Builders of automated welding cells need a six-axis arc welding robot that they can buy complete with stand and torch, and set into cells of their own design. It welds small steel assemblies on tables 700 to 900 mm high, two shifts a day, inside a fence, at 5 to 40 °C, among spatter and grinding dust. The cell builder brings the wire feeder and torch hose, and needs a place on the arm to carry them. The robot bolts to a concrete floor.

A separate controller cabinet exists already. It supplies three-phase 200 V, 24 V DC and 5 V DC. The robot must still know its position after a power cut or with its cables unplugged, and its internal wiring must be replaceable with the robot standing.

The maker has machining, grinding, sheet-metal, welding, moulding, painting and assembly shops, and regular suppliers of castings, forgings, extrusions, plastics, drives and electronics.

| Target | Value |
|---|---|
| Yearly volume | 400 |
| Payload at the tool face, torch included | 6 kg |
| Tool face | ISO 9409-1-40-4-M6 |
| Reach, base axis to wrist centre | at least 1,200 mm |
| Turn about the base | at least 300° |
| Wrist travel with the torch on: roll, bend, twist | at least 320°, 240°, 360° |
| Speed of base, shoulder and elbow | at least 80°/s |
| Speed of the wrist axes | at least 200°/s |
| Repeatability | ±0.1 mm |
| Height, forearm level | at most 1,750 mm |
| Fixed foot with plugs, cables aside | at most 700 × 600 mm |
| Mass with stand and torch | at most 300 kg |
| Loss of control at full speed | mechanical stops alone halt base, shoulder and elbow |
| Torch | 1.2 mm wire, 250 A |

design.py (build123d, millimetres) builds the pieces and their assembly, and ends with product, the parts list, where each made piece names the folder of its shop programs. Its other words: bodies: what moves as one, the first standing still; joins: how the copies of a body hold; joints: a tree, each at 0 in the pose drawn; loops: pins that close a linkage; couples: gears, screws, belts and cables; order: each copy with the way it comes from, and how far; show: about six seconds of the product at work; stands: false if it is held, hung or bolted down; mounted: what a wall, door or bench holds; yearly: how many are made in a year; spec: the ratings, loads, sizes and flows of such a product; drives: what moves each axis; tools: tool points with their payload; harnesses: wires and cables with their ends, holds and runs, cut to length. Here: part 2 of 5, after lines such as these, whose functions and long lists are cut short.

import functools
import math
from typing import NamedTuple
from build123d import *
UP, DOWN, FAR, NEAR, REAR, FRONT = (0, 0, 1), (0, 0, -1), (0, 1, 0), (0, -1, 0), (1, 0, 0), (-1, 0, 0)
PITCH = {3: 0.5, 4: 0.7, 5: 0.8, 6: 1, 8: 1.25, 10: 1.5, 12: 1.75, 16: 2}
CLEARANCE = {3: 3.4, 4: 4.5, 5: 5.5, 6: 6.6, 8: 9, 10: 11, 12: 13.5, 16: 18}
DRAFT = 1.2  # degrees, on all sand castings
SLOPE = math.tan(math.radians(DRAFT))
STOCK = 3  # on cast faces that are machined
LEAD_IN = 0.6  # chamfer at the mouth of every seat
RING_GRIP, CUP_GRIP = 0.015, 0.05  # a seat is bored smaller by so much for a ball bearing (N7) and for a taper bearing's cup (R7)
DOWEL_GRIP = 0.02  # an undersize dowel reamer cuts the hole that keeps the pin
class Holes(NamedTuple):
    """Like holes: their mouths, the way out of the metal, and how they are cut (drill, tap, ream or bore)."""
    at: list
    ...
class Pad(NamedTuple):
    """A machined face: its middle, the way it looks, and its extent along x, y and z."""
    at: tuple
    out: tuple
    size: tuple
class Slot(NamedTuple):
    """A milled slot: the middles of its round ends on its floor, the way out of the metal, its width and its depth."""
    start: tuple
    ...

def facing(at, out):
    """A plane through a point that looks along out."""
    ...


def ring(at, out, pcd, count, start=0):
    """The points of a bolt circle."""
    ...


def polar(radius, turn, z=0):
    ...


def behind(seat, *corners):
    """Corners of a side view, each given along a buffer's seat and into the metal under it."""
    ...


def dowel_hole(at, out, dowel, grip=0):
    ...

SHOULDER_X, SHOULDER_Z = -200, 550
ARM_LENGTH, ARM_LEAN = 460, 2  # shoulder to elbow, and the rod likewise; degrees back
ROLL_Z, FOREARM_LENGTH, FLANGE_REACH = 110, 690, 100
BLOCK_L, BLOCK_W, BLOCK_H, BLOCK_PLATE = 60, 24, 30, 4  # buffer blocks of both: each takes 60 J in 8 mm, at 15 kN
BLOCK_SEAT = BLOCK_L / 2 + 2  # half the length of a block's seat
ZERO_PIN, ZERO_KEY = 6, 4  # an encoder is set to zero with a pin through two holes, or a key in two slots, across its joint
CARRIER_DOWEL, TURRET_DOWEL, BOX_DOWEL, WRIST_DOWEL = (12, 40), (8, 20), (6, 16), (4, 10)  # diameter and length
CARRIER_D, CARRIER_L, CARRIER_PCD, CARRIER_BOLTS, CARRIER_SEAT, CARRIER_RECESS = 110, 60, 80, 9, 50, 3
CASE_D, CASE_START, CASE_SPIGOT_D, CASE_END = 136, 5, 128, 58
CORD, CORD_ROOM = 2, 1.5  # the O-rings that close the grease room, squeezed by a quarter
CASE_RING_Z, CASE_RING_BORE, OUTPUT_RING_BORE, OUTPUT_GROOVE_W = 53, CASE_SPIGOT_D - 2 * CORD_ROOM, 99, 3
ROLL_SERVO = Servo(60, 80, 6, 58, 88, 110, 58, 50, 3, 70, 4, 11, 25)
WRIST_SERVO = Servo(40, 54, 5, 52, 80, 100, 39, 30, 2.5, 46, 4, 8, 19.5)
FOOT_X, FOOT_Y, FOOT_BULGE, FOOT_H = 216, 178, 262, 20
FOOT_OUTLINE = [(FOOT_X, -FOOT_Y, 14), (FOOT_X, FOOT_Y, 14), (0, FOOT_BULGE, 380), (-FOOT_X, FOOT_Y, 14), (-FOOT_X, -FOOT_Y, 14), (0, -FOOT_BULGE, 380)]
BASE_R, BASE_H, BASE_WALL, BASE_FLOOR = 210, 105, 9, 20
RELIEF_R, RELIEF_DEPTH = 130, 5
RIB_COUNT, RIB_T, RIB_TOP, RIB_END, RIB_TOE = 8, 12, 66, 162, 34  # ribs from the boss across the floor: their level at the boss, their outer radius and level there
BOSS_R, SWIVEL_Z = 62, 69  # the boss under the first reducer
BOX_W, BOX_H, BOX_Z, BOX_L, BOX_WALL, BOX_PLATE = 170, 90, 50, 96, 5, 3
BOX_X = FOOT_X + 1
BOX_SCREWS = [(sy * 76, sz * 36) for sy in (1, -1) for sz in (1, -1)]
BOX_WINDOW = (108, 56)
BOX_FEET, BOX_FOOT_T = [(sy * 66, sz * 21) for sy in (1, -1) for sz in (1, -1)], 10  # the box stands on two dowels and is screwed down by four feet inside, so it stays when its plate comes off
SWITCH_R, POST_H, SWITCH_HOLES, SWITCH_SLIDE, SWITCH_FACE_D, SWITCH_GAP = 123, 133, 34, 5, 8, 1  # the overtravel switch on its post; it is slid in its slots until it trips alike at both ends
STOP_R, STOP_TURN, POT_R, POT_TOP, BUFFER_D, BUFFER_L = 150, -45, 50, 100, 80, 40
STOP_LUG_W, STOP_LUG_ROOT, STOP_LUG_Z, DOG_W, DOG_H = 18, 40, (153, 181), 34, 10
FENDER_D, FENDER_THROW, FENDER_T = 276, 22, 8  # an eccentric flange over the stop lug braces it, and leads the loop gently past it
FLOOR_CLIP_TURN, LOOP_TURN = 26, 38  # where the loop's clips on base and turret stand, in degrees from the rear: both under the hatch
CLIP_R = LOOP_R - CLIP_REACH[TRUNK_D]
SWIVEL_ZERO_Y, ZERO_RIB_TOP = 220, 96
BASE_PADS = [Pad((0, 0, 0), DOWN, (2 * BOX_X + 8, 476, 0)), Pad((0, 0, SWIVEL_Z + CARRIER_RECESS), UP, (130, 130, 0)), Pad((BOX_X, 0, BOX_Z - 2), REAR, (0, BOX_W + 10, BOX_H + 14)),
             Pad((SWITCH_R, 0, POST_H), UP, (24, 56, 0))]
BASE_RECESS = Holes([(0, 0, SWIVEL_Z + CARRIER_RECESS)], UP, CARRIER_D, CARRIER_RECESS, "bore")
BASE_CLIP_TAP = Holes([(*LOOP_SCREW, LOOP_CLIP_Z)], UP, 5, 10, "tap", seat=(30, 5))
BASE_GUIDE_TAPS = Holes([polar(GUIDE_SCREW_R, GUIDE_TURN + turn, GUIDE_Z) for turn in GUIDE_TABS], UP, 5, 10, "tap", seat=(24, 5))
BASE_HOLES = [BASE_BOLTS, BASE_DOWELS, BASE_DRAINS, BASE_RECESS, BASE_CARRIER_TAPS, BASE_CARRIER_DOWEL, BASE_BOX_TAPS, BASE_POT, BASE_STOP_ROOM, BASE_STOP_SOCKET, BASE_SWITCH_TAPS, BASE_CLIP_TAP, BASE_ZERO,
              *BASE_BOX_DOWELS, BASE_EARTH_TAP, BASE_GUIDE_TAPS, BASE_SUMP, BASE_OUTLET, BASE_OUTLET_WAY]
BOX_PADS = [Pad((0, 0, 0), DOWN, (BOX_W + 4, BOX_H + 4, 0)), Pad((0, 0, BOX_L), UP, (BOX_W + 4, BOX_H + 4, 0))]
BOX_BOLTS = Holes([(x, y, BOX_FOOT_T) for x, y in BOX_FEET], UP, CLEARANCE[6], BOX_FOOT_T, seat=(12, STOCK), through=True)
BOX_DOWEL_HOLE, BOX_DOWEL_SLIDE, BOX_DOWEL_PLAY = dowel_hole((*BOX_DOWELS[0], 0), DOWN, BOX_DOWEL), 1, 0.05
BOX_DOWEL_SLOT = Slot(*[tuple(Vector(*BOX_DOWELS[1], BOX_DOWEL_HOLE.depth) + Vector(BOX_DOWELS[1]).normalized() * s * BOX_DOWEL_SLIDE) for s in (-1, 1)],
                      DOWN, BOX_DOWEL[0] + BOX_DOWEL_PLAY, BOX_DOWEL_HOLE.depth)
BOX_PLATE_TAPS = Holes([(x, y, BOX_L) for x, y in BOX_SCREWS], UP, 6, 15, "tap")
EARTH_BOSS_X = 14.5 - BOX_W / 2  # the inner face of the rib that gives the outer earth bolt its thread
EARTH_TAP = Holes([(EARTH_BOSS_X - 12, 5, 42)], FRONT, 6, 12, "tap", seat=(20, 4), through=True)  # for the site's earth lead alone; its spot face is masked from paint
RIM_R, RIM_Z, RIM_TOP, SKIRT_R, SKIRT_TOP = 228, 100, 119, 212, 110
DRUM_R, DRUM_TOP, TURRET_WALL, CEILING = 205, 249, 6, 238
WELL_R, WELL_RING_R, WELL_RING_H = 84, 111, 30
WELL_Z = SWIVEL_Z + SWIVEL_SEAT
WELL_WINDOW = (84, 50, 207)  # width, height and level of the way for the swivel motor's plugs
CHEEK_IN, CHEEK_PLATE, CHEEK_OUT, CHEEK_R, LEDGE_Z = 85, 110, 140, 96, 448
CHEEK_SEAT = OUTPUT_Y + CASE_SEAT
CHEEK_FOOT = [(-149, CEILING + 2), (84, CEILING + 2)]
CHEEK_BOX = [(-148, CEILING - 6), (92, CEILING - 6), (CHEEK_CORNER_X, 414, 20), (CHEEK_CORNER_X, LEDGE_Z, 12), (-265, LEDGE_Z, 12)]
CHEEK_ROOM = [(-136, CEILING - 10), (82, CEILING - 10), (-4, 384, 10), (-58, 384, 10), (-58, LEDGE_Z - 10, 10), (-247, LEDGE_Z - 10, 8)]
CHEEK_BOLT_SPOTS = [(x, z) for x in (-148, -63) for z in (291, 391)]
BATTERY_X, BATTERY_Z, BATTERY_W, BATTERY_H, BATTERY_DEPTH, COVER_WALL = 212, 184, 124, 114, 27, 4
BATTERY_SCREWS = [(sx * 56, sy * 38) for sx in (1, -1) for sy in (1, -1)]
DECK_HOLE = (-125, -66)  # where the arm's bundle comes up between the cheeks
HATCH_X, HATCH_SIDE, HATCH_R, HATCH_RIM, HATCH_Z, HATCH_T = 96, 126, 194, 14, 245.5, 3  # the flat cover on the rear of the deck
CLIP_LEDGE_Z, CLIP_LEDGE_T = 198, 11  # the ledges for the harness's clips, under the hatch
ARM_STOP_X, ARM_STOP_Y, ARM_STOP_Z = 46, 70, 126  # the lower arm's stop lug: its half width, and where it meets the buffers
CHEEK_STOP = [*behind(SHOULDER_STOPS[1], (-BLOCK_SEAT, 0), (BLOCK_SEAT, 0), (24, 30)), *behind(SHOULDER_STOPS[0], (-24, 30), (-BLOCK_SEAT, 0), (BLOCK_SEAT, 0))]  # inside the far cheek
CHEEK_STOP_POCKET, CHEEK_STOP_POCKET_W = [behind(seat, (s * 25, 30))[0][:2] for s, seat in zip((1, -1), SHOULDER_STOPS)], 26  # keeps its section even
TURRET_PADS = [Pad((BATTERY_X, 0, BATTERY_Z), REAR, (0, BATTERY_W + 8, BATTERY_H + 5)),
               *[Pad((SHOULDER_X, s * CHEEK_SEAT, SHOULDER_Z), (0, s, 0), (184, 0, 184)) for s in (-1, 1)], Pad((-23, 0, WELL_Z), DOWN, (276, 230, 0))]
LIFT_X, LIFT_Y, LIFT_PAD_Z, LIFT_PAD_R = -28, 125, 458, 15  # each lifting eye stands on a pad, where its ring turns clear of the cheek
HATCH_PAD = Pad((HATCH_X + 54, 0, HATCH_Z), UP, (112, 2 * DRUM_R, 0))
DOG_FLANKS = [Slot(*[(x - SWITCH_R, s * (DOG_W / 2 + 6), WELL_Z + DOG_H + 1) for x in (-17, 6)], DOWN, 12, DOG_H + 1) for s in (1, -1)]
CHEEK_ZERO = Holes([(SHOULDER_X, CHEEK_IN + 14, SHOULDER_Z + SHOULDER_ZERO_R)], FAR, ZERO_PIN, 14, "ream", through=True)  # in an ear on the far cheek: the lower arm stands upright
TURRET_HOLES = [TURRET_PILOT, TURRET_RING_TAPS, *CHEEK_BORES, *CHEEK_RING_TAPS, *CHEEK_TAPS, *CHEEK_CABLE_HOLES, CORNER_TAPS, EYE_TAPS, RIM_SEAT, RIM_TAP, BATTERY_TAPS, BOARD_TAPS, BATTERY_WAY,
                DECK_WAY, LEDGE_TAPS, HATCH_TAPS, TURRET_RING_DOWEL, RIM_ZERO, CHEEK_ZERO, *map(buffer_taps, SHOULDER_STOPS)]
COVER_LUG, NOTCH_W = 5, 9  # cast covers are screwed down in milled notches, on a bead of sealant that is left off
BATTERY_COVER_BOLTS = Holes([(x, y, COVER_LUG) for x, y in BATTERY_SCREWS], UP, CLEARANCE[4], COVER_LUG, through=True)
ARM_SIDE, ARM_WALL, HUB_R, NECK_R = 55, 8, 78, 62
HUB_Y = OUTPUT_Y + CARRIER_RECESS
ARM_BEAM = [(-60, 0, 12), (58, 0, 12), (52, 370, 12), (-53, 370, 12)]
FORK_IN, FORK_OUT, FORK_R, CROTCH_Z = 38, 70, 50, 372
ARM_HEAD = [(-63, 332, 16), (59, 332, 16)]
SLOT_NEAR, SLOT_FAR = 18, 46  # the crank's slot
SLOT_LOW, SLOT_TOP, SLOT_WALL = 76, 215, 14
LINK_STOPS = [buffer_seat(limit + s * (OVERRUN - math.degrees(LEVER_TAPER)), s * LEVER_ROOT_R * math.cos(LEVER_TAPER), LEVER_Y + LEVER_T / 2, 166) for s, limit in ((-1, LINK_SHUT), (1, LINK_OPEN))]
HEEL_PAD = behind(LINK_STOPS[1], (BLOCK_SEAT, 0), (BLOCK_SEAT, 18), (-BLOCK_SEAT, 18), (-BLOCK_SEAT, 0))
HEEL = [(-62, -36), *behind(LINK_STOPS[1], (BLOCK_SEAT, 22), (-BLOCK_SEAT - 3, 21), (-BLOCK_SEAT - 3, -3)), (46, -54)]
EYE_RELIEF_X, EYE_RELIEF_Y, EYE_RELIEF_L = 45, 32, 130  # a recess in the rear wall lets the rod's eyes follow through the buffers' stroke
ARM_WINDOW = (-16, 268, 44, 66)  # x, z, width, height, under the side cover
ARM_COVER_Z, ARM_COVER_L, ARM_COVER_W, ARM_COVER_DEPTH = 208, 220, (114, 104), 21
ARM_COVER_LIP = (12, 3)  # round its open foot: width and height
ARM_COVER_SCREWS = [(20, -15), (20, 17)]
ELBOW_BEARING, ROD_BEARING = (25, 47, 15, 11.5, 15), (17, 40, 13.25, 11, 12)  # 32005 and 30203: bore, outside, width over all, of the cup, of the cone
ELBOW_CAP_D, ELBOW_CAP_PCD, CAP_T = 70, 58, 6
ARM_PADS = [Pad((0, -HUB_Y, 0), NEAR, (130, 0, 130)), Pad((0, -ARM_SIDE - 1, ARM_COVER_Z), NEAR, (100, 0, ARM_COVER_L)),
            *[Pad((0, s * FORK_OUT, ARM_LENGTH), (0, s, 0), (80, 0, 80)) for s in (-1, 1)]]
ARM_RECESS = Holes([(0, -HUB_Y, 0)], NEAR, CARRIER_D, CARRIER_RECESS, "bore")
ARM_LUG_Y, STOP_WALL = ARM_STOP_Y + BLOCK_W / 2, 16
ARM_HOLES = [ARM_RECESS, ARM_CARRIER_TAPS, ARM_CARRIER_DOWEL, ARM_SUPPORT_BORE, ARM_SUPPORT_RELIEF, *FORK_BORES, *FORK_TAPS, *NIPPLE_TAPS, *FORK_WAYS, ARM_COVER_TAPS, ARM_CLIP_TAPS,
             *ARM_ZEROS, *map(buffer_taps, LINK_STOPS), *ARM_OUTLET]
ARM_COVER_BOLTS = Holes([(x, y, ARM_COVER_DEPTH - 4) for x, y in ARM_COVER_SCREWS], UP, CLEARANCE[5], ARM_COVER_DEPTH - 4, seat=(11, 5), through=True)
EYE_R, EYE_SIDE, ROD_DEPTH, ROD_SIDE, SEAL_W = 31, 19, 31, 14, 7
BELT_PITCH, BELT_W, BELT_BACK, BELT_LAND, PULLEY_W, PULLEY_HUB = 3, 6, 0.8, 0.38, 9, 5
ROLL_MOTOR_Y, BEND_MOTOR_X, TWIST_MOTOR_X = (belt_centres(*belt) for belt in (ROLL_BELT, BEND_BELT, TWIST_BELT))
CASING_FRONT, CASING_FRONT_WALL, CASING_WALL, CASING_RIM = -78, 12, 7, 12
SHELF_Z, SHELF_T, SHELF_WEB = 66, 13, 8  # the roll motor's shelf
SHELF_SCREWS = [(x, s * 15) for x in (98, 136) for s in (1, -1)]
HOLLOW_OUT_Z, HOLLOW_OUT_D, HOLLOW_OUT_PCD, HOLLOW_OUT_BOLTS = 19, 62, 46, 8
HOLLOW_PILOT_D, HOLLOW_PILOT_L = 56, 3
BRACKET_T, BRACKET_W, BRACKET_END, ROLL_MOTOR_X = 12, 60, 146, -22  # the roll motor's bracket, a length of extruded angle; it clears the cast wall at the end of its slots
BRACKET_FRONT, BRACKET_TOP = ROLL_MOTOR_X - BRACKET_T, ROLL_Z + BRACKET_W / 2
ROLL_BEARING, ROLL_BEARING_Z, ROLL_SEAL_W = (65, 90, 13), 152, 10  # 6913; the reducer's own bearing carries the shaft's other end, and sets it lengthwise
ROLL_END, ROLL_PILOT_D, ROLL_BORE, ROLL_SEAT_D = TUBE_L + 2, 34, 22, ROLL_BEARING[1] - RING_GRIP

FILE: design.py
ROLL_FLANGE_Z, ROLL_SKIRT_Z = HOLLOW_OUT_Z + 13.5, HOLLOW_OUT_Z - HOLLOW_PILOT_L + 0.5
LINER_COLLAR, LINER_RING = (HOLLOW_OUT_Z + 2, HOLLOW_OUT_Z + 4), (28, 2.5)  # an O-ring presses the liner's collar into the shaft
ROLL_SHAFT = [(34, LINER_COLLAR[1]), (34, HOLLOW_OUT_Z, 0.5), (HOLLOW_PILOT_D, HOLLOW_OUT_Z), (HOLLOW_PILOT_D, ROLL_SKIRT_Z, 0.4), (HOLLOW_OUT_D - 1, ROLL_SKIRT_Z, 0.4), (HOLLOW_OUT_D - 1, ROLL_FLANGE_Z),
              (36, ROLL_FLANGE_Z), (36, ROLL_BEARING_Z - 4), (70, ROLL_BEARING_Z - 4), (70, ROLL_BEARING_Z), (65.01, ROLL_BEARING_Z), (65.01, ROLL_END, 1), (ROLL_PILOT_D - 0.02, ROLL_END),
              (ROLL_PILOT_D - 0.02, ROLL_END + 5, LEAD_IN), (ROLL_BORE, ROLL_END + 5, 1), (ROLL_BORE, LINER_COLLAR[1])]
ROLL_SHAFT_BOLTS = Holes(ring((0, 0, HOLLOW_OUT_Z), UP, HOLLOW_OUT_PCD, HOLLOW_OUT_BOLTS, 22.5), DOWN, CLEARANCE[4], ROLL_FLANGE_Z - HOLLOW_OUT_Z, through=True)
ROLL_SHAFT_TAPS = Holes(ring((0, 0, ROLL_END), UP, HOLLOW_OUT_PCD, HOLLOW_OUT_BOLTS), UP, 6, 15, "tap")
ROLL_SHAFT_WAYS = Holes([(x, y, ROLL_END) for x, y, _ in ROLL_SHAFT_BOLTS.at], UP, 7.5, ROLL_END - ROLL_BEARING_Z + 4, through=True)  # the rear screws and their key pass straight through these
FOREARM_DOWEL_R, FOREARM_DOWEL_TURN = 28, 10
ROLL_SHAFT_DOWELS = [dowel_hole(at, out, WRIST_DOWEL, DOWEL_GRIP) for at, out in (((HOLLOW_OUT_PCD / 2, 0, HOLLOW_OUT_Z), DOWN), (polar(FOREARM_DOWEL_R, FOREARM_DOWEL_TURN, ROLL_END), UP))]
LINER = [(16, -44, 0.5), (19, -44, 0.5), (19, LINER_COLLAR[0]), (33.6, LINER_COLLAR[0]), (33.6, LINER_COLLAR[1]), (ROLL_BORE + 0.08, LINER_COLLAR[1]),
         (ROLL_BORE + 0.08, HOLLOW_OUT_Z + 17, 1), (16, HOLLOW_OUT_Z + 17, 1)]

# ---- Forearm, from the wrist centre, x toward the elbow
FOREARM_END = FOREARM_LENGTH + CASING_FRONT - ROLL_END
FOREARM_R, FOREARM_SIDE, FOREARM_WALL, FOREARM_FLANGE = 53, 53, 7, 12
NECK_X, NECK_END_R = 394, 57
WRIST_GAP, WRIST_CROTCH = 42, 110
FOREARM_WINDOW = (128, 350, 26)  # from, to, half height; under the covers
ACCESS_D, ACCESS_T = 62, 8  # way for the driver to the forearm's screws
FOREARM_CLIP_X, FOREARM_CLIP_Y = 325, 30  # the clip's bar stands clear of that way
CLIP_BAR_BACK = WRIST_GAP + 2  # the bar runs into the window's rim, which feeds its boss
COVER_END, COVER_R, COVER_DEPTH, COVER_BEVEL = 388, 52, 25, 8
COVER_SCREWS = [(x, s * 47) for x in (0, 126, 252, 378) for s in (1, -1)]
FOREARM_COVER_BOLTS = Holes([(x, y, COVER_LUG) for x, y in COVER_SCREWS], UP, CLEARANCE[4], COVER_LUG, through=True)
PLATE_W, PLATE_H, PLATE_T, PLATE_CORNER, PLATE_SLIDE = 56, 78, 5, 14, 4  # the wrist motors' plates; their corners clear the covers' cast bosses
PLATE_SCREWS = [(-14, 32), (14, 32), (0, -32)]
# flat strain wave units size 17, along z from the output face toward the input
UNIT_D, UNIT_OUT_D, UNIT_INPUT_D = 62, 44, 16
BEND_OUT_Y, BEND_FLANGE_D, BEND_FLANGE_T, BEND_PCD, BEND_OUT_PCD = 23, 76, 5, 69, 25
TWIST_OUT_Z, TWIST_L, TWIST_PCD, TWIST_OUT_PCD = 82, 27, 55, 17
UNIT_BOLTS, UNIT_OUT_BOLTS = 8, 6
TRUNNION_BEARING, GEAR_BEARING = (50, 72, 12), (12, 28, 8)  # 6910 and 6001
FOREARM_PADS = [Pad((FOREARM_END, 0, 0), REAR, (0, 124, 124)), *[Pad((FOREARM_END / 2 - 25, s * FOREARM_SIDE, 0), (0, s, 0), (FOREARM_END + 62, 0, 112)) for s in (-1, 1)]]
FOREARM_BORES = [Holes([(0, s * FOREARM_SIDE, 0)], (0, s, 0), d, FOREARM_SIDE - WRIST_GAP, "bore", through=True) for s, d in ((-1, UNIT_D), (1, TRUNNION_BEARING[1] - RING_GRIP))]
FOREARM_UNIT_TAPS = Holes(ring((0, -FOREARM_SIDE, 0), NEAR, BEND_PCD, UNIT_BOLTS, 22.5), NEAR, 3, FOREARM_SIDE - WRIST_GAP, "tap", through=True)
FOREARM_COVER_TAPS = [Holes([(x, s * FOREARM_SIDE, z) for x, z in COVER_SCREWS], (0, s, 0), 4, 9, "tap") for s in (-1, 1)]
FOREARM_PLATE_TAPS = [Holes([(motor + x, s * FOREARM_SIDE, -s * z) for x, z in PLATE_SCREWS], (0, s, 0), 5, 12, "tap", through=True) for s, motor in ((-1, BEND_MOTOR_X), (1, TWIST_MOTOR_X))]
FOREARM_PILOT = Holes([(FOREARM_END, 0, 0)], REAR, ROLL_PILOT_D, FOREARM_FLANGE + 2, "bore", through=True)
FOREARM_BOLTS = Holes(ring((FOREARM_END, 0, 0), REAR, HOLLOW_OUT_PCD, HOLLOW_OUT_BOLTS), REAR, CLEARANCE[6], FOREARM_FLANGE + 2, through=True)
FOREARM_BACK_FACE_D = 58
FOREARM_CLIP_TAP = Holes([(FOREARM_CLIP_X, FOREARM_CLIP_Y, 4)], NEAR, 5, CLIP_BAR_BACK - FOREARM_CLIP_Y, "tap", seat=(24, 5), through=True)
FOREARM_DOWEL = dowel_hole(ring((FOREARM_END, 0, 0), REAR, 2 * FOREARM_DOWEL_R, 1, -FOREARM_DOWEL_TURN)[0], REAR, WRIST_DOWEL)
NECK_ZERO = Slot((FOREARM_END + 3, FOREARM_SIDE - 4, 0), (FOREARM_END - 8, FOREARM_SIDE - 4, 0), FAR, ZERO_KEY, 4)
BEND_ZERO_R = 45  # the holes meet with the wrist stretched out
FORK_ZERO = Holes([(-BEND_ZERO_R, FOREARM_SIDE, 0)], FAR, ZERO_PIN, FOREARM_SIDE - WRIST_GAP, "ream", through=True)
FOREARM_HOLES = [*FOREARM_BORES, FOREARM_UNIT_TAPS, *FOREARM_COVER_TAPS, *FOREARM_PLATE_TAPS, FOREARM_PILOT, FOREARM_BOLTS, FOREARM_CLIP_TAP, FOREARM_DOWEL, FORK_ZERO]
PLATE_TAPS = Holes(ring((0, 0, PLATE_T), UP, WRIST_SERVO.pcd, 2, 45), UP, WRIST_SERVO.screw, PLATE_T, "tap", through=True)
BRACKET_BORE = Holes([(BRACKET_FRONT, 0, ROLL_Z)], FRONT, ROLL_SERVO.spigot_d, BRACKET_T, "bore", through=True)
BRACKET_TAPS = Holes(ring(BRACKET_BORE.at[0], FRONT, ROLL_SERVO.pcd, 4, 45), FRONT, ROLL_SERVO.screw, BRACKET_T, "tap", through=True)
BRACKET_SLOTS = [Slot(*[(x, y + s * PLATE_SLIDE / 2, SHELF_Z - 0.5) for s in (-1, 1)], UP, CLEARANCE[6], BRACKET_T + 0.5) for x, y in SHELF_SCREWS]
BRACKET_REBATE = Slot(*[(x, BRACKET_W / 2 - 6, SHELF_Z - 1) for x in (BRACKET_FRONT - 10, 70)], FAR, 16, 6)  # clears the housing's bevel

# ---- Wrist, from its centre, the flange toward -z
WRIST_R, WRIST_SIDE, NOSE_R, NOSE_L = 45, 40, 39, 94
MITRE_TEETH, MITRE_MODULE, MITRE_FACE, MITRE_BACK, MITRE_HUB_D = 24, 1, 5, 23, 16
GEAR_SHAFT_D, GEAR_BEARING_Z, GEAR_SHOULDER, GEAR_SHAFT_END, SHAFT_FLAT = 8, (24, 47), 56, 72.5, 1
# A lip seal on the cross shaft, backed by a shim, and an O-ring on the trunnion keep the mitre gears' grease from the belt
MITRE_SEAL, SEAL_SHIM_T, TRUNNION_RING = (15, GEAR_BEARING[1], SEAL_W), 1, (32, 1.5)
TRUNNION_GROOVE = (32.6, 35, 37.1)  # diameter, from, to
PULLEY_Y = GEAR_SHAFT_END - PULLEY_W - PULLEY_HUB
GEAR_SHAFT = [(0, 10), (7.98, 10, 0.5), (7.98, MITRE_BACK), (12.01, MITRE_BACK, 0.4), (12.01, GEAR_BEARING_Z[0] + GEAR_BEARING[2]), (MITRE_SEAL[0], GEAR_BEARING_Z[0] + GEAR_BEARING[2]),
              (MITRE_SEAL[0], GEAR_BEARING_Z[1] - 2), (14, GEAR_BEARING_Z[1]), (12.01, GEAR_BEARING_Z[1]), (12.01, GEAR_SHOULDER, 0.4), (7.98, GEAR_SHOULDER), (7.98, GEAR_SHAFT_END, 0.5), (0, GEAR_SHAFT_END)]
GEAR_SHAFT_FLATS = [(10, MITRE_BACK - 0.5), (GEAR_SHOULDER + 1, GEAR_SHAFT_END)]
TRUNNION_SPIGOT_D, TRUNNION_PCD, TRUNNION_END, RETAINER_T = 35, 42.5, GEAR_BEARING_Z[1] + GEAR_BEARING[2], 2
TRUNNION = [(26, 22), (TRUNNION_SPIGOT_D - 0.03, 22, LEAD_IN), (TRUNNION_SPIGOT_D - 0.03, TRUNNION_GROOVE[1]), *[(TRUNNION_GROOVE[0], z) for z in TRUNNION_GROOVE[1:]], (TRUNNION_SPIGOT_D - 0.03, TRUNNION_GROOVE[2]),
            (TRUNNION_SPIGOT_D - 0.03, WRIST_SIDE), (50.01, WRIST_SIDE, LEAD_IN), (50.01, FOREARM_SIDE), (55, FOREARM_SIDE),
            (55, TRUNNION_END, 0.4), (GEAR_BEARING[1], TRUNNION_END, LEAD_IN), (GEAR_BEARING[1], GEAR_BEARING_Z[0]), (26, GEAR_BEARING_Z[0])]
TRUNNION_BOLTS = Holes(ring((0, 0, TRUNNION_END), UP, TRUNNION_PCD, 6), UP, CLEARANCE[3], TRUNNION_END - WRIST_SIDE, through=True)
WRIST_PADS = [Pad((0, 0, -NOSE_L), DOWN, (80, 80, 0)), *[Pad((0, s * WRIST_SIDE, 0), (0, s, 0), (94, 0, 94)) for s in (-1, 1)]]
WRIST_WEB_Y = 17  # the wall that is screwed to the bend reducer lies between here and its output face
WRIST_TRUNNION_TAPS = Holes(ring((0, WRIST_SIDE, 0), FAR, TRUNNION_PCD, 6), FAR, 3, 9, "tap")
WRIST_UNIT_TAPS = Holes(ring((0, 0, TWIST_L - TWIST_OUT_Z), DOWN, TWIST_PCD, UNIT_BOLTS, 22.5), DOWN, 3, 8, "tap")
WRIST_BOLTS = Holes(ring((0, -BEND_OUT_Y, 0), NEAR, BEND_OUT_PCD, UNIT_OUT_BOLTS), NEAR, CLEARANCE[4], BEND_OUT_Y - WRIST_WEB_Y, through=True)
UNIT_DOWEL = dowel_hole(polar(15, 30), DOWN, WRIST_DOWEL)  # in the output of both wrist reducers, which slides onto its dowel
WRIST_WEB_DOWEL = dowel_hole((UNIT_DOWEL.at[0][0], -BEND_OUT_Y, UNIT_DOWEL.at[0][1]), NEAR, WRIST_DOWEL, DOWEL_GRIP)._replace(through=True)
NOSE_ZERO_HOLE = Holes([(0, WRIST_SIDE, -BEND_ZERO_R)], FAR, ZERO_PIN, 8, "ream")
# A plain key is pushed through the nose's slot into the flange's keyway; the seal lies behind both, and passes the slot in a wider mouth
NOSE_ZERO_Z = ZERO_KEY - NOSE_L
NOSE_ZERO_SLOT = Slot((NOSE_R + 3, 0, NOSE_ZERO_Z), (UNIT_D / 2 - 2, 0, NOSE_ZERO_Z), DOWN, ZERO_KEY, ZERO_KEY)
NOSE_MOUTH = Holes([(0, 0, -NOSE_L)], DOWN, UNIT_D + 2 * LEAD_IN, ZERO_KEY)
MITRE_PORTS = [Holes([(s * WRIST_R, 0, 0)], (s, 0, 0), 6, 8, "tap") for s in (1, -1)]  # grease inlet and outlet of the mitre gears' room
MITRE_WAYS = [Holes(port.at, port.out, 5, WRIST_R - TRUNNION_SPIGOT_D / 2, through=True) for port in MITRE_PORTS]
WRIST_HOLES = [Holes([(0, -WRIST_SIDE, 0)], NEAR, UNIT_D + 2, WRIST_SIDE - BEND_OUT_Y - 2, "bore"), Holes([(0, -BEND_OUT_Y - 2, 0)], NEAR, UNIT_OUT_D, 2, "bore"),
               Holes([(0, WRIST_SIDE, 0)], FAR, TRUNNION_SPIGOT_D, WRIST_SIDE + WRIST_WEB_Y, "bore"), Holes([(0, 0, NOSE_ZERO_Z)], DOWN, UNIT_D, TWIST_L - TWIST_OUT_Z - NOSE_ZERO_Z, "bore"),
               Holes([(0, 0, -TRUNNION_END)], DOWN, GEAR_BEARING[1] - RING_GRIP, TRUNNION_END - GEAR_BEARING_Z[0], "bore"), Holes([(0, 0, -GEAR_BEARING_Z[0])], DOWN, 26, 16),
               NOSE_MOUTH, WRIST_TRUNNION_TAPS, WRIST_UNIT_TAPS, WRIST_BOLTS, WRIST_WEB_DOWEL, NOSE_ZERO_HOLE, *MITRE_PORTS, *MITRE_WAYS]

# ---- Tool flange, ISO 9409-1-40-4-M6, and the torch; from the flange's face, z toward the wrist
FLANGE_D, FLANGE_PCD, FLANGE_RECESS_D, FLANGE_RECESS, FLANGE_PIN_D = 50, 40, 25, 9, 6
FLANGE_T = FLANGE_REACH - TWIST_OUT_Z
TOOL_FLANGE = [(FLANGE_RECESS_D, 0, 0.5), (FLANGE_D - 0.02, 0, 0.5), (FLANGE_D - 0.02, FLANGE_T + 2, LEAD_IN), (UNIT_OUT_D, FLANGE_T + 2, 0.4), (UNIT_OUT_D, FLANGE_T), (8, FLANGE_T), (8, FLANGE_RECESS), (FLANGE_RECESS_D, FLANGE_RECESS)]
FLANGE_TAPS = Holes(ring((0, 0, 0), DOWN, FLANGE_PCD, 4, 45), DOWN, 6, 9, "tap")
FLANGE_PIN_HOLE = Holes([(-FLANGE_PCD / 2, 0, 0)], DOWN, FLANGE_PIN_D, 8, "ream")
FLANGE_BOLTS = Holes(ring((0, 0, FLANGE_RECESS), DOWN, TWIST_OUT_PCD, UNIT_OUT_BOLTS), DOWN, CLEARANCE[4], FLANGE_T - FLANGE_RECESS, through=True)
FLANGE_DOWEL = dowel_hole((*UNIT_DOWEL.at[0][:2], FLANGE_T), UP, WRIST_DOWEL, DOWEL_GRIP)
FLANGE_ZERO_DEPTH = FLANGE_REACH + NOSE_ZERO_Z
FLANGE_ZERO = Slot((FLANGE_D / 2 + 3, 0, FLANGE_ZERO_DEPTH), (FLANGE_D / 2 - 5, 0, FLANGE_ZERO_DEPTH), DOWN, ZERO_KEY, FLANGE_ZERO_DEPTH)
TORCH_X, HOLDER_W, HOLDER_T, CLAMP_FRONT, CLAMP_REAR, CLAMP_T, CLAMP_W, CLAMP_SLIT, CLAMP_BORE = -128, 52, 16, -164, -100, 28, 38, 2, 24
HOLDER_OUTLINE = [(CLAMP_FRONT, -CLAMP_W / 2, 3), (CLAMP_REAR + 10, -CLAMP_W / 2), (-30, -HOLDER_W / 2), (HOLDER_W / 2, -HOLDER_W / 2, 20), (HOLDER_W / 2, HOLDER_W / 2, 20), (-30, HOLDER_W / 2), (CLAMP_REAR + 10, CLAMP_W / 2), (CLAMP_FRONT, CLAMP_W / 2, 3)]
HOLDER_PILOT = (FLANGE_RECESS_D - 0.04, 3)
HOLDER_BOLTS = Holes(ring((0, 0, -9), DOWN, FLANGE_PCD, 4, 45), DOWN, CLEARANCE[6], 9, seat=(11, HOLDER_T - 9), through=True)
CLAMP_SCREW = Holes([(CLAMP_FRONT + 11, 5 - CLAMP_W / 2, -CLAMP_T / 2)], NEAR, CLEARANCE[6], CLAMP_W / 2 - 5 - CLAMP_SLIT / 2, seat=(11, 5))
CLAMP_TAP = Holes([(CLAMP_FRONT + 11, CLAMP_W / 2, -CLAMP_T / 2)], FAR, 6, (CLAMP_W - CLAMP_SLIT) / 2, "tap", through=True)
TORCH_KEY = (5, 10)  # a pin in the holder runs in the insulator's keyway, so that every torch seats at the same angle
HOLDER_HOLES = [HOLDER_BOLTS, Holes([(-FLANGE_PCD / 2, 0, 0)], UP, FLANGE_PIN_D, 8, "ream"), Holes([(TORCH_X, 0, 0)], UP, CLAMP_BORE, CLAMP_T, "bore", through=True), CLAMP_SCREW, CLAMP_TAP,
                Holes([(TORCH_X, CLAMP_W / 2, -CLAMP_T / 2)], FAR, TORCH_KEY[0] - DOWEL_GRIP, (CLAMP_W - CLAMP_BORE) / 2, "ream", through=True)]
TORCH_D, TORCH_BOTTOM, NECK_D, NECK_BORE, NECK_SOCKET = 16, -40, 14, 8, 12
# The live body is bonded into its insulator, and ends inside it. The whole torch slides into the holder by hand, up to the insulator's collar, and the slit clamp grips it.
# With the wrist bent down, the controller's tool zone keeps torch and hose off the forearm.
INSULATOR_TOP, INSULATOR_BOTTOM, TORCH_TOP, TORCH_COLLAR, TORCH_BORE = 58, -54, 55, -24, 6
HOSE_TAP = Holes([(0, 0, TORCH_TOP)], UP, 10, 14, "tap")
NECK_BEND_Z, NECK_ANGLE, NECK_BEND_R, NECK_RUN, TORCH_RUN = -70, 33, 40, 110, 200  # the runs count from the bend to the neck's end and to the nozzle's mouth
NECK_THREAD, NECK_THREAD_L, THREAD_RELIEF = (NECK_D, 1), NECK_SOCKET + 1, 2.5  # body and tip holder are screwed against the neck's ends, which carry the current
SLEEVE_D, SLEEVE_BORE, JACKET_D, JACKET_BORE, CREEPAGE = 15.5, 14.3, 18, 16, 4  # the sleeve stands out of the jacket by so much at both ends


class Tube(NamedTuple):
    """One of the neck's tubes: its diameters, the level at which it starts, and its run from the bend."""
    d: float
    bore: float
    start: float
    run: float


# The live tube, an insulating sleeve and a dead jacket are slid together straight, and bent as one
NECK = Tube(NECK_D, NECK_BORE, TORCH_BOTTOM + NECK_SOCKET, NECK_RUN)
NECK_SLEEVE = Tube(SLEEVE_D, SLEEVE_BORE, NECK.start - NECK_THREAD_L, NECK.run - NECK_THREAD_L)
NECK_JACKET = Tube(JACKET_D, JACKET_BORE, NECK_SLEEVE.start - CREEPAGE, NECK_SLEEVE.run - CREEPAGE)
SKIRT_BORE = JACKET_D + 0.2  # insulator and nozzle bush reach over the jacket's ends
INSULATOR = [(SKIRT_BORE, INSULATOR_BOTTOM, 0.3), (22, INSULATOR_BOTTOM, 0.5), (22, -CLAMP_T - 3), (28, -CLAMP_T - 3, 0.4), (28, -CLAMP_T), (CLAMP_BORE - 0.05, -CLAMP_T), (CLAMP_BORE - 0.05, 1, LEAD_IN), (20, 1),
             (20, INSULATOR_TOP, 0.5), (TORCH_D, INSULATOR_TOP), (TORCH_D, TORCH_COLLAR), (SKIRT_BORE, TORCH_COLLAR)]
KEYWAY_DEPTH = 1.8
KEYWAY = Slot(*[(0, CLAMP_BORE / 2 - KEYWAY_DEPTH, z) for z in (5, -CLAMP_T / 2 - 1)], FAR, TORCH_KEY[0], KEYWAY_DEPTH)
TORCH_BODY = [(NECK_D, TORCH_BOTTOM), (JACKET_D, TORCH_BOTTOM, 0.4), (JACKET_D, TORCH_COLLAR, 0.3), (TORCH_D - 0.1, TORCH_COLLAR), (TORCH_D - 0.1, TORCH_TOP, 0.5),
              (TORCH_BORE, TORCH_TOP), (TORCH_BORE, NECK.start), (NECK_D + 0.2, NECK.start), (NECK_D + 0.2, NECK.start - THREAD_RELIEF), (NECK_D, NECK.start - THREAD_RELIEF)]
WIRE_LINER_D, WIRE_LINER_BORE, WIRE_LINER_SEAT = 4, 1.6, TORCH_TOP - HOSE_TAP.depth - 3 * PITCH[10]  # guides 1.2 mm wire from the hose to the contact tip, while the gas flows round it
# along z from the neck's end toward the arc
NOZZLE_START, NOZZLE_END, TIP_SEAT = 9, TORCH_RUN - NECK_RUN, 53
BUSH_START, NOZZLE_SEAT, BUSH_END, THREAD_END = -24, NOZZLE_START + 3, 27, 29
HOLDER_THREAD, NOZZLE_THREAD = (12, 1), (18, 1)  # the insulating bush is screwed on and over the tip holder, and the nozzle on the bush
TIP_HOLDER = [(NECK_D, -NECK_SOCKET), (JACKET_D, -NECK_SOCKET, 0.5), (JACKET_D, NOZZLE_START), (10.6, NOZZLE_START), (10.6, NOZZLE_START + THREAD_RELIEF), (12, NOZZLE_START + THREAD_RELIEF),
              (12, THREAD_END - 0.75), (10.5, THREAD_END), (10.5, TIP_SEAT, 0.5), (5, TIP_SEAT), (5, 1.5), (NECK_BORE, 0), (NECK_D + 0.2, 0), (NECK_D + 0.2, -THREAD_RELIEF), (NECK_D, -THREAD_RELIEF)]
TIP_HOLDER_FLATS = [Pad((s * 7.5, 0, NOZZLE_START - 3), (s, 0, 0), (0, 12, 8)) for s in (1, -1)]  # for a 15 mm spanner
TIP_STUD = 8
TIP_TAP = Holes([(0, 0, TIP_SEAT)], UP, 6, 10, "tap")
GAS_HOLES = Holes([(5.25, 0, THREAD_END + 8)], REAR, 2.5, 10.5, through=True)
NOZZLE_BUSH = [(12, NOZZLE_START), (SKIRT_BORE, NOZZLE_START), (SKIRT_BORE, BUSH_START), (22, BUSH_START, 1), (22, NOZZLE_SEAT), (16.6, NOZZLE_SEAT), (16.6, NOZZLE_SEAT + THREAD_RELIEF),
               (18, NOZZLE_SEAT + THREAD_RELIEF), (18, BUSH_END, LEAD_IN), (12, BUSH_END)]
NOZZLE = [(18, NOZZLE_SEAT), (22, NOZZLE_SEAT, 0.5), (22, NOZZLE_END - 16), (17, NOZZLE_END), (14, NOZZLE_END), (14, NOZZLE_END - 18), (17, NOZZLE_END - 18), (17, THREAD_END), (18, THREAD_END)]


# ---- Shared features

def outline(points):
    """A polygon with a radius at the corners that name one."""
    with BuildSketch() as sketch:
        Polygon(*[p[:2] for p in points], align=None)
        for x, y, radius in (p for p in points if len(p) == 3):
            fillet(sketch.vertices().sort_by_distance((x, y, 0))[0], radius)
    return sketch.sketch


def oblong(x0, x1, y0, y1, radius):
    return outline([(x0, y0, radius), (x1, y0, radius), (x1, y1, radius), (x0, y1, radius)])


def disc(radius, x=0, y=0):
    with BuildSketch() as sketch:
        with Locations((x, y)):
            Circle(radius)
    return sketch.sketch


def lobe(foot, centre, radius):
    """From the two ends of a foot, taken anticlockwise, along tangents round a circle."""
    centre, ends = Vector(centre), [Vector(p[:2]) for p in foot]
    touch = [centre + (p - centre).normalized().rotate(Axis.Z, way * math.degrees(math.acos(radius / (p - centre).length))) * radius for p, way in zip(ends, (-1, 1))]
    with BuildSketch() as sketch:
        with BuildLine():
            Polyline(touch[0], *ends, touch[1])
            ThreePointArc(touch[1], centre + (centre - (ends[0] + ends[1]) / 2).normalized() * radius, touch[0])
        make_face()
        for x, y, corner in (p for p in foot if len(p) == 3):
            fillet(sketch.vertices().sort_by_distance((x, y, 0))[0], corner)
    return sketch.sketch


def mound(sketch, z0, z1, edge=0, draft=DRAFT):
    """A sketch drawn with draft from z0 to z1, its far edge rounded."""
    with BuildPart() as block:
        extrude(sketch, abs(z1 - z0), taper=draft)
        if edge:
            fillet(block.edges().group_by(Axis.Z)[-1], edge)
    return Pos(0, 0, z0) * (block.part if z1 > z0 else block.part.mirror(Plane.XY))


def slab(sketch, y0, y1, edge=0, draft=DRAFT):
    """The same for a side view (x, z), drawn from y0 to y1."""
    return Rot(90, 0, 0) * mound(sketch, -y0, -y1, edge, draft)


def parted(sketch, near, far, edge=0):
    """A side view drawn to both sides of the parting at y = 0."""
    return slab(sketch, 0, -near, edge) + slab(sketch, 0, far, edge)


def gable(plane):
    """Cuts the piece being built off at a plane, with draft to both sides of y = 0."""
    for side in (1, -1):
        split(bisect_by=Plane(origin=plane.origin, z_dir=plane.z_dir + Vector(0, side * SLOPE, 0)), keep=Keep.BOTTOM)


def blend(radius, where):
    """Rounds those edges of the piece being built whose middle passes the test."""
    fillet([edge for edge in edges() if where(edge @ 0.5)], radius)


def rod(at, out, d, length):
    return Solid.make_cylinder(d / 2, length, facing(at, out))


def turned(profile):
    """A turned profile, revolved about z."""
    with BuildPart() as piece:
        with BuildSketch(Plane.XZ) as half:
            Polygon(*[(p[0] / 2, p[1]) for p in profile], align=None)
            for d, z, size in (p for p in profile if len(p) == 3):
                corner = half.vertices().sort_by_distance((d / 2, z, 0))[0]
                if size > 0:
                    chamfer(corner, size)
                else:
                    fillet(corner, -size)
        revolve(axis=Axis.Z)
    return piece.part


def sleeve(bore, d, z0, z1):
    return turned([(bore, z0), (d, z0), (d, z1), (bore, z1)])


def face_off(*pads):
    """Takes the stock off these faces of the piece being built."""
    for pad in pads:
        with Locations(Vector(pad.at) + Vector(pad.out) * STOCK):
            Box(*[size or 2 * STOCK for size in pad.size], mode=Mode.SUBTRACT)

def drill(*patterns):
    """Cuts these holes into the piece being built; a blind thread has its core hole three pitches deeper."""
    for holes in patterns:
        end, pitch = -holes.depth - 0.5 * holes.through, holes.fine or PITCH.get(holes.d)
        side = [(holes.seat[0], holes.seat[1]), (holes.seat[0], 0)] if holes.seat else []
        if holes.depth:
            side += [(holes.d + 2 * LEAD_IN, 0), (holes.d, -LEAD_IN)] if holes.kind in ("bore", "ream") else [(holes.d, 0)]
            side += [(holes.d, end)]
        if holes.kind == "tap" and not holes.through:
            side += [(holes.d - pitch, end), (holes.d - pitch, end - 3 * pitch)]
        cutter = turned([(0, side[0][1]), *side, (0, side[-1][1])])
        add([facing(at, holes.out).location * cutter for at in holes.at], mode=Mode.SUBTRACT)


def mill_slots(*slots):
    """Cuts these slots into the piece being built."""
    for slot in slots:
        start, end = Vector(slot.start), Vector(slot.end)
        with BuildSketch(Plane(origin=(start + end) / 2, x_dir=end - start, z_dir=slot.out)) as floor:
            SlotCenterToCenter((end - start).length, slot.width)
        extrude(floor.sketch, slot.depth, mode=Mode.SUBTRACT)


def output_groove(recess):
    """Cuts the O-ring's groove round the carrier screws into the floor of a carrier's seat."""
    middle = OUTPUT_RING_BORE + CORD
    add(facing(recess.at[0], recess.out).location * sleeve(middle - OUTPUT_GROOVE_W, middle + OUTPUT_GROOVE_W, -recess.depth - CORD_ROOM, 0), mode=Mode.SUBTRACT)


def notch(bolts, way, width=NOTCH_W):
    """Mills an open notch down to each screw's lug, outward along x (way 0) or y (way 1)."""
    for at in bolts.at:
        with BuildSketch(Plane.XY.offset(at[2])) as slot:
            outward = [math.copysign(10, at[k]) * (k == way) for k in (0, 1)]
            SlotCenterPoint((at[0] + outward[0], at[1] + outward[1]), at[:2], width)
        extrude(slot.sketch, 45, mode=Mode.SUBTRACT)


# ---- Castings: each has its body as moulded, its cores, and the piece as machined

@functools.cache
def base_body():
    with BuildPart() as rib:
        add(mound(oblong(BOSS_R - 10, RIB_END, -RIB_T / 2 - 1, RIB_T / 2 + 1, 5), 1, RIB_TOP + 5))
        split(bisect_by=Plane(origin=(BOSS_R, 0, RIB_TOP), z_dir=(RIB_TOP - RIB_TOE, 0, RIB_END - BOSS_R)), keep=Keep.BOTTOM)
    with BuildPart() as pot:
        add(mound(lobe([(BASE_R, -POT_R), (BASE_R, POT_R)], (STOP_R, 0), POT_R + 2), 1, POT_TOP))
        add(rod((0, 0, 0), UP, 2 * BASE_R - BASE_WALL, POT_TOP), mode=Mode.INTERSECT)
        add(mound(disc(BUFFER_D / 2 - STOCK, STOP_R), POT_TOP, POT_TOP - BUFFER_L + STOCK, 3), mode=Mode.SUBTRACT)
    with BuildPart() as body:
        add(mound(outline(FOOT_OUTLINE), -STOCK, FOOT_H, 3))
        add(mound(disc(BASE_R), 0, BASE_H))
        fillet([e for e in body.edges().filter_by(GeomType.CIRCLE) if abs(e.radius - BASE_R) < 1 and abs(e.center().Z - FOOT_H) < 0.1], 3)
        add(mound(oblong(150, BOX_X + STOCK + 1, -BOX_W / 2 - 2, BOX_W / 2 + 2, 4), -STOCK, BOX_Z + BOX_H / 2 + 1, 3))
        add(mound(disc(BASE_R - BASE_WALL), BASE_H + 1, BASE_FLOOR, 8), mode=Mode.SUBTRACT)
        add(mound(disc(BOSS_R + 1), 1, SWIVEL_Z + CARRIER_RECESS + STOCK))
        add(mound(oblong(SWITCH_R - 12, SWITCH_R + 12, -28, 28, 6), 1, POST_H + STOCK))
        add([mound(disc(11, x, y), 1, z + STOCK) for x, y, z in BASE_CLIP_TAP.at + BASE_GUIDE_TAPS.at])
        fillet([e for e in body.edges() if abs(e.center().Z - BASE_FLOOR) < 0.01 and (e @ 0.5).length < BASE_R - 2 * BASE_WALL - 5], 4)
        with PolarLocations(0, RIB_COUNT):
            add(rib.part)
        add(Rot(0, 0, STOP_TURN) * pot.part)
        add(mound(oblong(-10, 10, BASE_R - 6, SWIVEL_ZERO_Y + 9, 4), 1, ZERO_RIB_TOP))
    return body.part


def base_cores():
    """The cable window behind the connector box; the relief in the mounting face."""
    with BuildPart() as core:
        with BuildSketch(facing((180, 0, BOX_Z), REAR)):
            RectangleRounded(*BOX_WINDOW, 12)
        extrude(amount=55)
    return [core.part, mound(disc(RELIEF_R), -STOCK, RELIEF_DEPTH, 3)]


def make_base():
    with BuildPart() as base:
        add(base_body())
        add(base_cores(), mode=Mode.SUBTRACT)
        face_off(*BASE_PADS)
        drill(*BASE_HOLES)
        output_groove(BASE_RECESS)
    return base.part


def connector_box_body():
    with BuildSketch() as room:
        Rectangle(BOX_W - 2 * BOX_WALL - 4, BOX_H - 2 * BOX_WALL - 4)
        with Locations(*BOX_SCREWS):
            Circle(9, mode=Mode.SUBTRACT)
        fillet(room.vertices(), 5)
    with BuildPart() as body:
        add(mound(oblong(-BOX_W / 2, BOX_W / 2, -BOX_H / 2, BOX_H / 2, 7), -STOCK, BOX_L + STOCK))
        add(mound(room.sketch, BOX_L + STOCK, -STOCK), mode=Mode.SUBTRACT)
        for x, y in BOX_FEET:
            (x0, x1), (y0, y1) = (sorted((v - math.copysign(9, v), math.copysign(size / 2 - 3, v))) for v, size in ((x, BOX_W), (y, BOX_H)))
            add(mound(oblong(x0, x1, y0, y1, 5), -STOCK, BOX_FOOT_T + 2))
        _, y, z = EARTH_TAP.at[0]
        add(mound(oblong(3 - BOX_W / 2, EARTH_BOSS_X + 1, y - 10, y + 10, 4), -STOCK, z + 10, 2))
    return body.part


def make_connector_box():
    with BuildPart() as box:
        add(connector_box_body())
        face_off(*BOX_PADS)
        drill(BOX_BOLTS, BOX_DOWEL_HOLE, BOX_PLATE_TAPS, EARTH_TAP)
        mill_slots(BOX_DOWEL_SLOT)
    return box.part


@functools.cache
def turret_body():
    with BuildSketch() as pocket:
        start, end = map(Vector, CHEEK_STOP_POCKET)
        SlotCenterPoint((start + end) / 2, end, CHEEK_STOP_POCKET_W)
    with BuildPart() as cheek:
        add(slab(lobe(CHEEK_FOOT, (SHOULDER_X, SHOULDER_Z), CHEEK_R), -CHEEK_IN, -CHEEK_PLATE, 4))
        add(slab(disc(CHEEK_R - 7, SHOULDER_X, SHOULDER_Z), 1 - CHEEK_PLATE, -CHEEK_SEAT - STOCK))
        add(slab(outline(CHEEK_BOX), -CHEEK_IN, -CHEEK_OUT, 10))
        add(slab(oblong(LIFT_X - LIFT_PAD_R - 1, LIFT_X + LIFT_PAD_R, LEDGE_Z - 24, LIFT_PAD_Z, 4), -CHEEK_IN, 0.5 - CHEEK_OUT, 2))
    with BuildPart() as body:
        for radius, top, edge in ((RIM_R, RIM_TOP, 4), (DRUM_R, DRUM_TOP, 10)):  # their tops fall to both sides by the draft
            with BuildPart(mode=Mode.PRIVATE) as drum:
                add(rod((0, 0, RIM_Z), UP, 2 * radius, top))
                split(bisect_by=Plane(origin=(0, 0, top), z_dir=(0, -SLOPE, 1)), keep=Keep.BOTTOM)
                fillet(drum.edges().filter_by(GeomType.ELLIPSE), edge)
            add(drum.part)
        blend(3, lambda p: abs(math.hypot(p.X, p.Y) - DRUM_R) < 0.1 and abs(p.Z - RIM_TOP) < 6)
        split(bisect_by=Plane.XZ)
        mirror(about=Plane.XZ)
        add([cheek.part, cheek.part.mirror(Plane.XZ)])
        blend(8, lambda p: CEILING < p.Z < DRUM_TOP and CHEEK_IN + 1 < abs(p.Y) < CHEEK_OUT + 1)
        add(parted(oblong(180, BATTERY_X + STOCK + 1, BATTERY_Z - BATTERY_H / 2 - 2, BATTERY_Z + BATTERY_H / 2 + 2, 4), BATTERY_W / 2 + 1, BATTERY_W / 2 + 1, 2))
        add(mound(disc(17, *DECK_HOLE), CEILING, DRUM_TOP))
        add(slab(outline(CHEEK_STOP), CHEEK_IN, ARM_STOP_Y - BLOCK_W / 2))
        add(slab(pocket.sketch, ARM_STOP_Y - BLOCK_W / 2, CHEEK_IN - 2, 5), mode=Mode.SUBTRACT)
        x, y, z = CHEEK_ZERO.at[0]
        add(slab(lobe([(x - 22, z - 16), (x + 22, z - 16)], (x, z), 10), CHEEK_IN, y))
    return body.part


def hatch_outline(inset=0):
    """The hatch's cover, or the opening under it."""
    with BuildSketch() as sketch:
        Circle(HATCH_R - inset)
        with Locations((HATCH_X + inset, 0)):
            Rectangle(HATCH_R, 2 * (HATCH_SIDE - inset), align=(Align.MIN, Align.CENTER), mode=Mode.INTERSECT)
        fillet(sketch.vertices().filter_by(lambda corner: abs(corner.Y) > 1), 10)
    return sketch.sketch


@functools.cache
def turret_cores():
    """The ring-shaped room with both hollow cheeks, the hatch and the motor's well; the two shoulder bores."""
    inside, well = 2 * (DRUM_R - TURRET_WALL), 2 * (WELL_R + TURRET_WALL)
    with BuildPart() as room:
        add(turned([(0, RIM_Z - 20), (2 * SKIRT_R, RIM_Z - 20), (2 * SKIRT_R, SKIRT_TOP - 1, -2), (inside, SKIRT_TOP + 1, -3), (inside, CEILING, -6), (well, CEILING, -6), (well, WELL_Z + WELL_RING_H + 8, -6),
                    (2 * WELL_RING_R, WELL_Z + WELL_RING_H, -4), (2 * WELL_RING_R, WELL_Z - STOCK), (2 * WELL_R, WELL_Z - STOCK), (2 * WELL_R, DRUM_TOP + 20), (0, DRUM_TOP + 20)]))
        for side in (-1, 1):
            add(slab(outline(CHEEK_ROOM), side * (CHEEK_IN + TURRET_WALL + 1), side * (CHEEK_OUT - TURRET_WALL), 5))
            add([rod((x, side * CHEEK_OUT, z), (0, -side, 0), 28, 18) for x, z in CHEEK_BOLT_SPOTS], mode=Mode.SUBTRACT)
        with BuildSketch(facing((60, 0, WELL_WINDOW[2]), REAR)):
            RectangleRounded(*WELL_WINDOW[:2], 10)
        extrude(amount=50)
        with BuildSketch(Plane.XY.offset(STOP_LUG_Z[0]).rotated((0, 0, STOP_TURN + 180))):  # the stop lug
            flank = [(WELL_R + 2, STOP_LUG_ROOT / 2 + 6), (STOP_R - 20, STOP_LUG_ROOT / 2, 4), (STOP_R - 14, STOP_LUG_W / 2, 6), (STOP_R + 9, STOP_LUG_W / 2, 3)]
            add(outline([(x, -y, *radius) for x, y, *radius in flank] + flank[::-1]))
        extrude(amount=STOP_LUG_Z[1] - STOP_LUG_Z[0] - FENDER_T / 2, mode=Mode.SUBTRACT)
        fender = Pos(polar(FENDER_THROW, STOP_TURN + 180, STOP_LUG_Z[1])) * turned([(0, -FENDER_T), (FENDER_D, -FENDER_T, -3.5), (FENDER_D, 0, -3.5), (0, 0)])
        add(fender - rod((0, 0, WELL_Z), UP, 2 * WELL_R + 4, DRUM_TOP), mode=Mode.SUBTRACT)
        with BuildSketch(Plane.XY.offset(WELL_Z - STOCK)):  # the switch's dog
            add(oblong(-SWITCH_R - 9, 8 - WELL_RING_R, -DOG_W / 2 - STOCK, DOG_W / 2 + STOCK, 2))
        extrude(amount=STOCK + DOG_H, mode=Mode.SUBTRACT)
        with BuildSketch(Plane.XY.offset(CLIP_LEDGE_Z)):
            add([Rot(0, 0, s * LOOP_TURN) * oblong(CLIP_R - 10, DRUM_R, -11, 11, 5) for s in (1, -1)])
        extrude(amount=-CLIP_LEDGE_T, mode=Mode.SUBTRACT)
        with BuildSketch(Plane.XY.offset(CEILING - 1)):
            add(hatch_outline(HATCH_RIM))
        extrude(amount=DRUM_TOP - CEILING + 16)
    return [room.part, *[rod((SHOULDER_X, s * (CHEEK_IN - 5), SHOULDER_Z), (0, s, 0), CASE_D - 2 * STOCK, 40) for s in (-1, 1)]]


def make_turret():
    with BuildPart() as turret:
        add(turret_body())
        add(turret_cores(), mode=Mode.SUBTRACT)
        face_off(*TURRET_PADS, HATCH_PAD)
        drill(*TURRET_HOLES)
        mill_slots(*DOG_FLANKS)
    return turret.part


def battery_cover_body():
    return mound(oblong(-BATTERY_W / 2, BATTERY_W / 2, -BATTERY_H / 2, BATTERY_H / 2, 9), -STOCK, BATTERY_DEPTH, 5)


def battery_cover_room():
    w, h = BATTERY_W / 2 - COVER_WALL, BATTERY_H / 2 - COVER_WALL
    with BuildPart() as room:
        add(mound(oblong(-w, w, -h, h, 5), -STOCK, BATTERY_DEPTH - COVER_WALL))
        add([mound(oblong(x - 8, x + 8, y - 8, y + 8, 4), BATTERY_DEPTH, -STOCK) for x, y in BATTERY_SCREWS], mode=Mode.SUBTRACT)
        fillet(room.edges().group_by(Axis.Z)[-1], 2)
    return room.part


def make_battery_cover():
    with BuildPart() as cover:
        add(battery_cover_body())
        add(battery_cover_room(), mode=Mode.SUBTRACT)
        split(bisect_by=Plane.XY)
        notch(BATTERY_COVER_BOLTS, 0)
        drill(BATTERY_COVER_BOLTS)
    return cover.part


@functools.cache
def lower_arm_body():
    with BuildPart() as body:
        add(parted(outline(ARM_BEAM), ARM_SIDE, ARM_SIDE, 7))
        add(parted(disc(HUB_R), ARM_SIDE + 1, SLOT_NEAR + 5, 5))
        add(slab(disc(NECK_R), 1 - ARM_SIDE, -HUB_Y - STOCK))
        add(parted(lobe(ARM_HEAD, (0, ARM_LENGTH), FORK_R), FORK_OUT - 1, FORK_OUT - 1, 10))
        blend(3, lambda p: abs(p.Z - ARM_HEAD[0][1]) < 2 and abs(abs(p.Y) - ARM_SIDE) < 0.1)
        add([slab(disc(ELBOW_CAP_D / 2 + 2, 0, ARM_LENGTH), s * (FORK_OUT - 2), s * (FORK_OUT + STOCK)) for s in (-1, 1)])
        add(slab(oblong(-44, 44, ARM_COVER_Z - ARM_COVER_L / 2 + 2, ARM_COVER_Z + ARM_COVER_L / 2 - 1, 6), 1 - ARM_SIDE, -ARM_SIDE - 1 - STOCK))
        add(slab(oblong(-ARM_STOP_X, ARM_STOP_X, ARM_STOP_Z - BLOCK_SEAT, ARM_STOP_Z + BLOCK_SEAT, 3), ARM_SIDE - 1, ARM_LUG_Y))
        add(slab(oblong(STOP_WALL - ARM_STOP_X, ARM_STOP_X - STOP_WALL, ARM_STOP_Z - 14, ARM_STOP_Z + 20, 8), ARM_LUG_Y, ARM_SIDE + 1, 3), mode=Mode.SUBTRACT)
        add([parted(outline(HEEL), 4, SLOT_NEAR - 1), slab(outline(HEEL_PAD), SLOT_NEAR - 2, SLOT_FAR)])
    return body.part


@functools.cache
def lower_arm_cores():
    """The hollow with its window and the fork's gap; the crank's slot, with the recess for the rod's eyes."""
    x, z, w, h = ARM_WINDOW
    inner, low, high = ARM_SIDE - ARM_WALL, (ARM_LENGTH - EYE_RELIEF_L) / 2, (ARM_LENGTH + EYE_RELIEF_L) / 2
    with BuildPart() as room:
        add(slab(lobe([(44, 300, 10), (-45, 300, 10)], (0, 0), 50), -5, -inner, 6))
        add(slab(disc(HUB_R - 12), -6, 1 - inner, 6))
        add(parted(oblong(-46, 45, 60, 290, 10), inner - 2, SLOT_NEAR - ARM_WALL, 6))
        add(slab(outline([*[(x, z, 6) for x, z, _ in behind(LINK_STOPS[0], (-102, SLOT_WALL), (56, SLOT_WALL))], (30, 260, 8), (-43, 260, 8)]), 0, inner - 1, 4))
        add(parted(oblong(-44, 43, SLOT_TOP + 9, CROTCH_Z - 12, 10), inner - 0.5, inner, 6))
        add(parted(oblong(EYE_RELIEF_X - ARM_WALL, 70, low - ARM_WALL, high + ARM_WALL, 10), ARM_SIDE, ARM_SIDE), mode=Mode.SUBTRACT)
        add(slab(oblong(x - w / 2, x + w / 2, z - h / 2, z + h / 2, 14), -30, -ARM_SIDE - 30))
        add(parted(oblong(-36, 36, CROTCH_Z - 30, CROTCH_Z + 20, 8), 24, 24, 6))
        with BuildSketch(Plane.YZ):
            add(oblong(-FORK_IN, FORK_IN, CROTCH_Z, ARM_LENGTH + FORK_R + 12, 8))
        extrude(amount=70, both=True)
        add(rod((0, -FORK_OUT - 6, ARM_LENGTH), FAR, ELBOW_BEARING[1] - 2 * STOCK, 2 * FORK_OUT + 12))
    with BuildPart() as slot:
        add(slab(oblong(-100, 110, 0, SLOT_TOP, 10), SLOT_NEAR, SLOT_FAR))
        split(bisect_by=Plane(LINK_STOPS[0]))
        add(slab(oblong(-100, 108, -100, SLOT_LOW, 10), SLOT_NEAR, SLOT_FAR))
        blend(8, lambda p: abs(Plane(LINK_STOPS[0]).to_local_coords(p).Z) < 0.01 and SLOT_NEAR + 1 < p.Y < SLOT_FAR - 1)
        add(slab(oblong(-95, 95, -95, 70, 10), SLOT_FAR - 1, ARM_SIDE + 5))
        add(parted(oblong(EYE_RELIEF_X, 100, low, high, 10), EYE_RELIEF_Y, ARM_SIDE + 5))
    return [room.part, slot.part]


def make_lower_arm():
    with BuildPart() as arm:
        add(lower_arm_body())
        add(lower_arm_cores(), mode=Mode.SUBTRACT)
        face_off(*ARM_PADS)
        drill(*ARM_HOLES)
        output_groove(ARM_RECESS)
    return arm.part


def arm_cover_body():
    low, high, end = ARM_COVER_W[0] / 2, ARM_COVER_W[1] / 2, ARM_COVER_L / 2
    width, height = ARM_COVER_LIP
    with BuildPart() as body:
        add(mound(outline([(-low, 1 - end, 7), (low, 1 - end, 7), (high, end, 7), (-high, end, 7)]), -STOCK, ARM_COVER_DEPTH, 4))
        add(mound(oblong(-low - height, low + height, -end, width - end, 4), -STOCK, ARM_COVER_DEPTH + height, 2.5))
    return body.part


def arm_cover_room():
    """Open toward the shoulder, where the harness comes in."""
    low, high, end = ARM_COVER_W[0] / 2 - 6, ARM_COVER_W[1] / 2 - 5, ARM_COVER_L / 2 - 5
    with BuildPart() as room:
        add(mound(outline([(-low, -end - 25, 5), (low, -end - 25, 5), (high, end, 5), (-high, end, 5)]), -STOCK, ARM_COVER_DEPTH - COVER_WALL - 0.5, 3))
        add([mound(disc(9, x, y), ARM_COVER_DEPTH, -STOCK) for x, y in ARM_COVER_SCREWS], mode=Mode.SUBTRACT)
        fillet([e for e in room.edges().filter_by(GeomType.CIRCLE).group_by(Axis.Z)[-1] if e.radius > 8], 2.5)
    return room.part


def make_arm_cover():
    with BuildPart() as cover:
        add(arm_cover_body())
        add(arm_cover_room(), mode=Mode.SUBTRACT)
        split(bisect_by=Plane.XY)
        drill(ARM_COVER_BOLTS)
    return cover.part
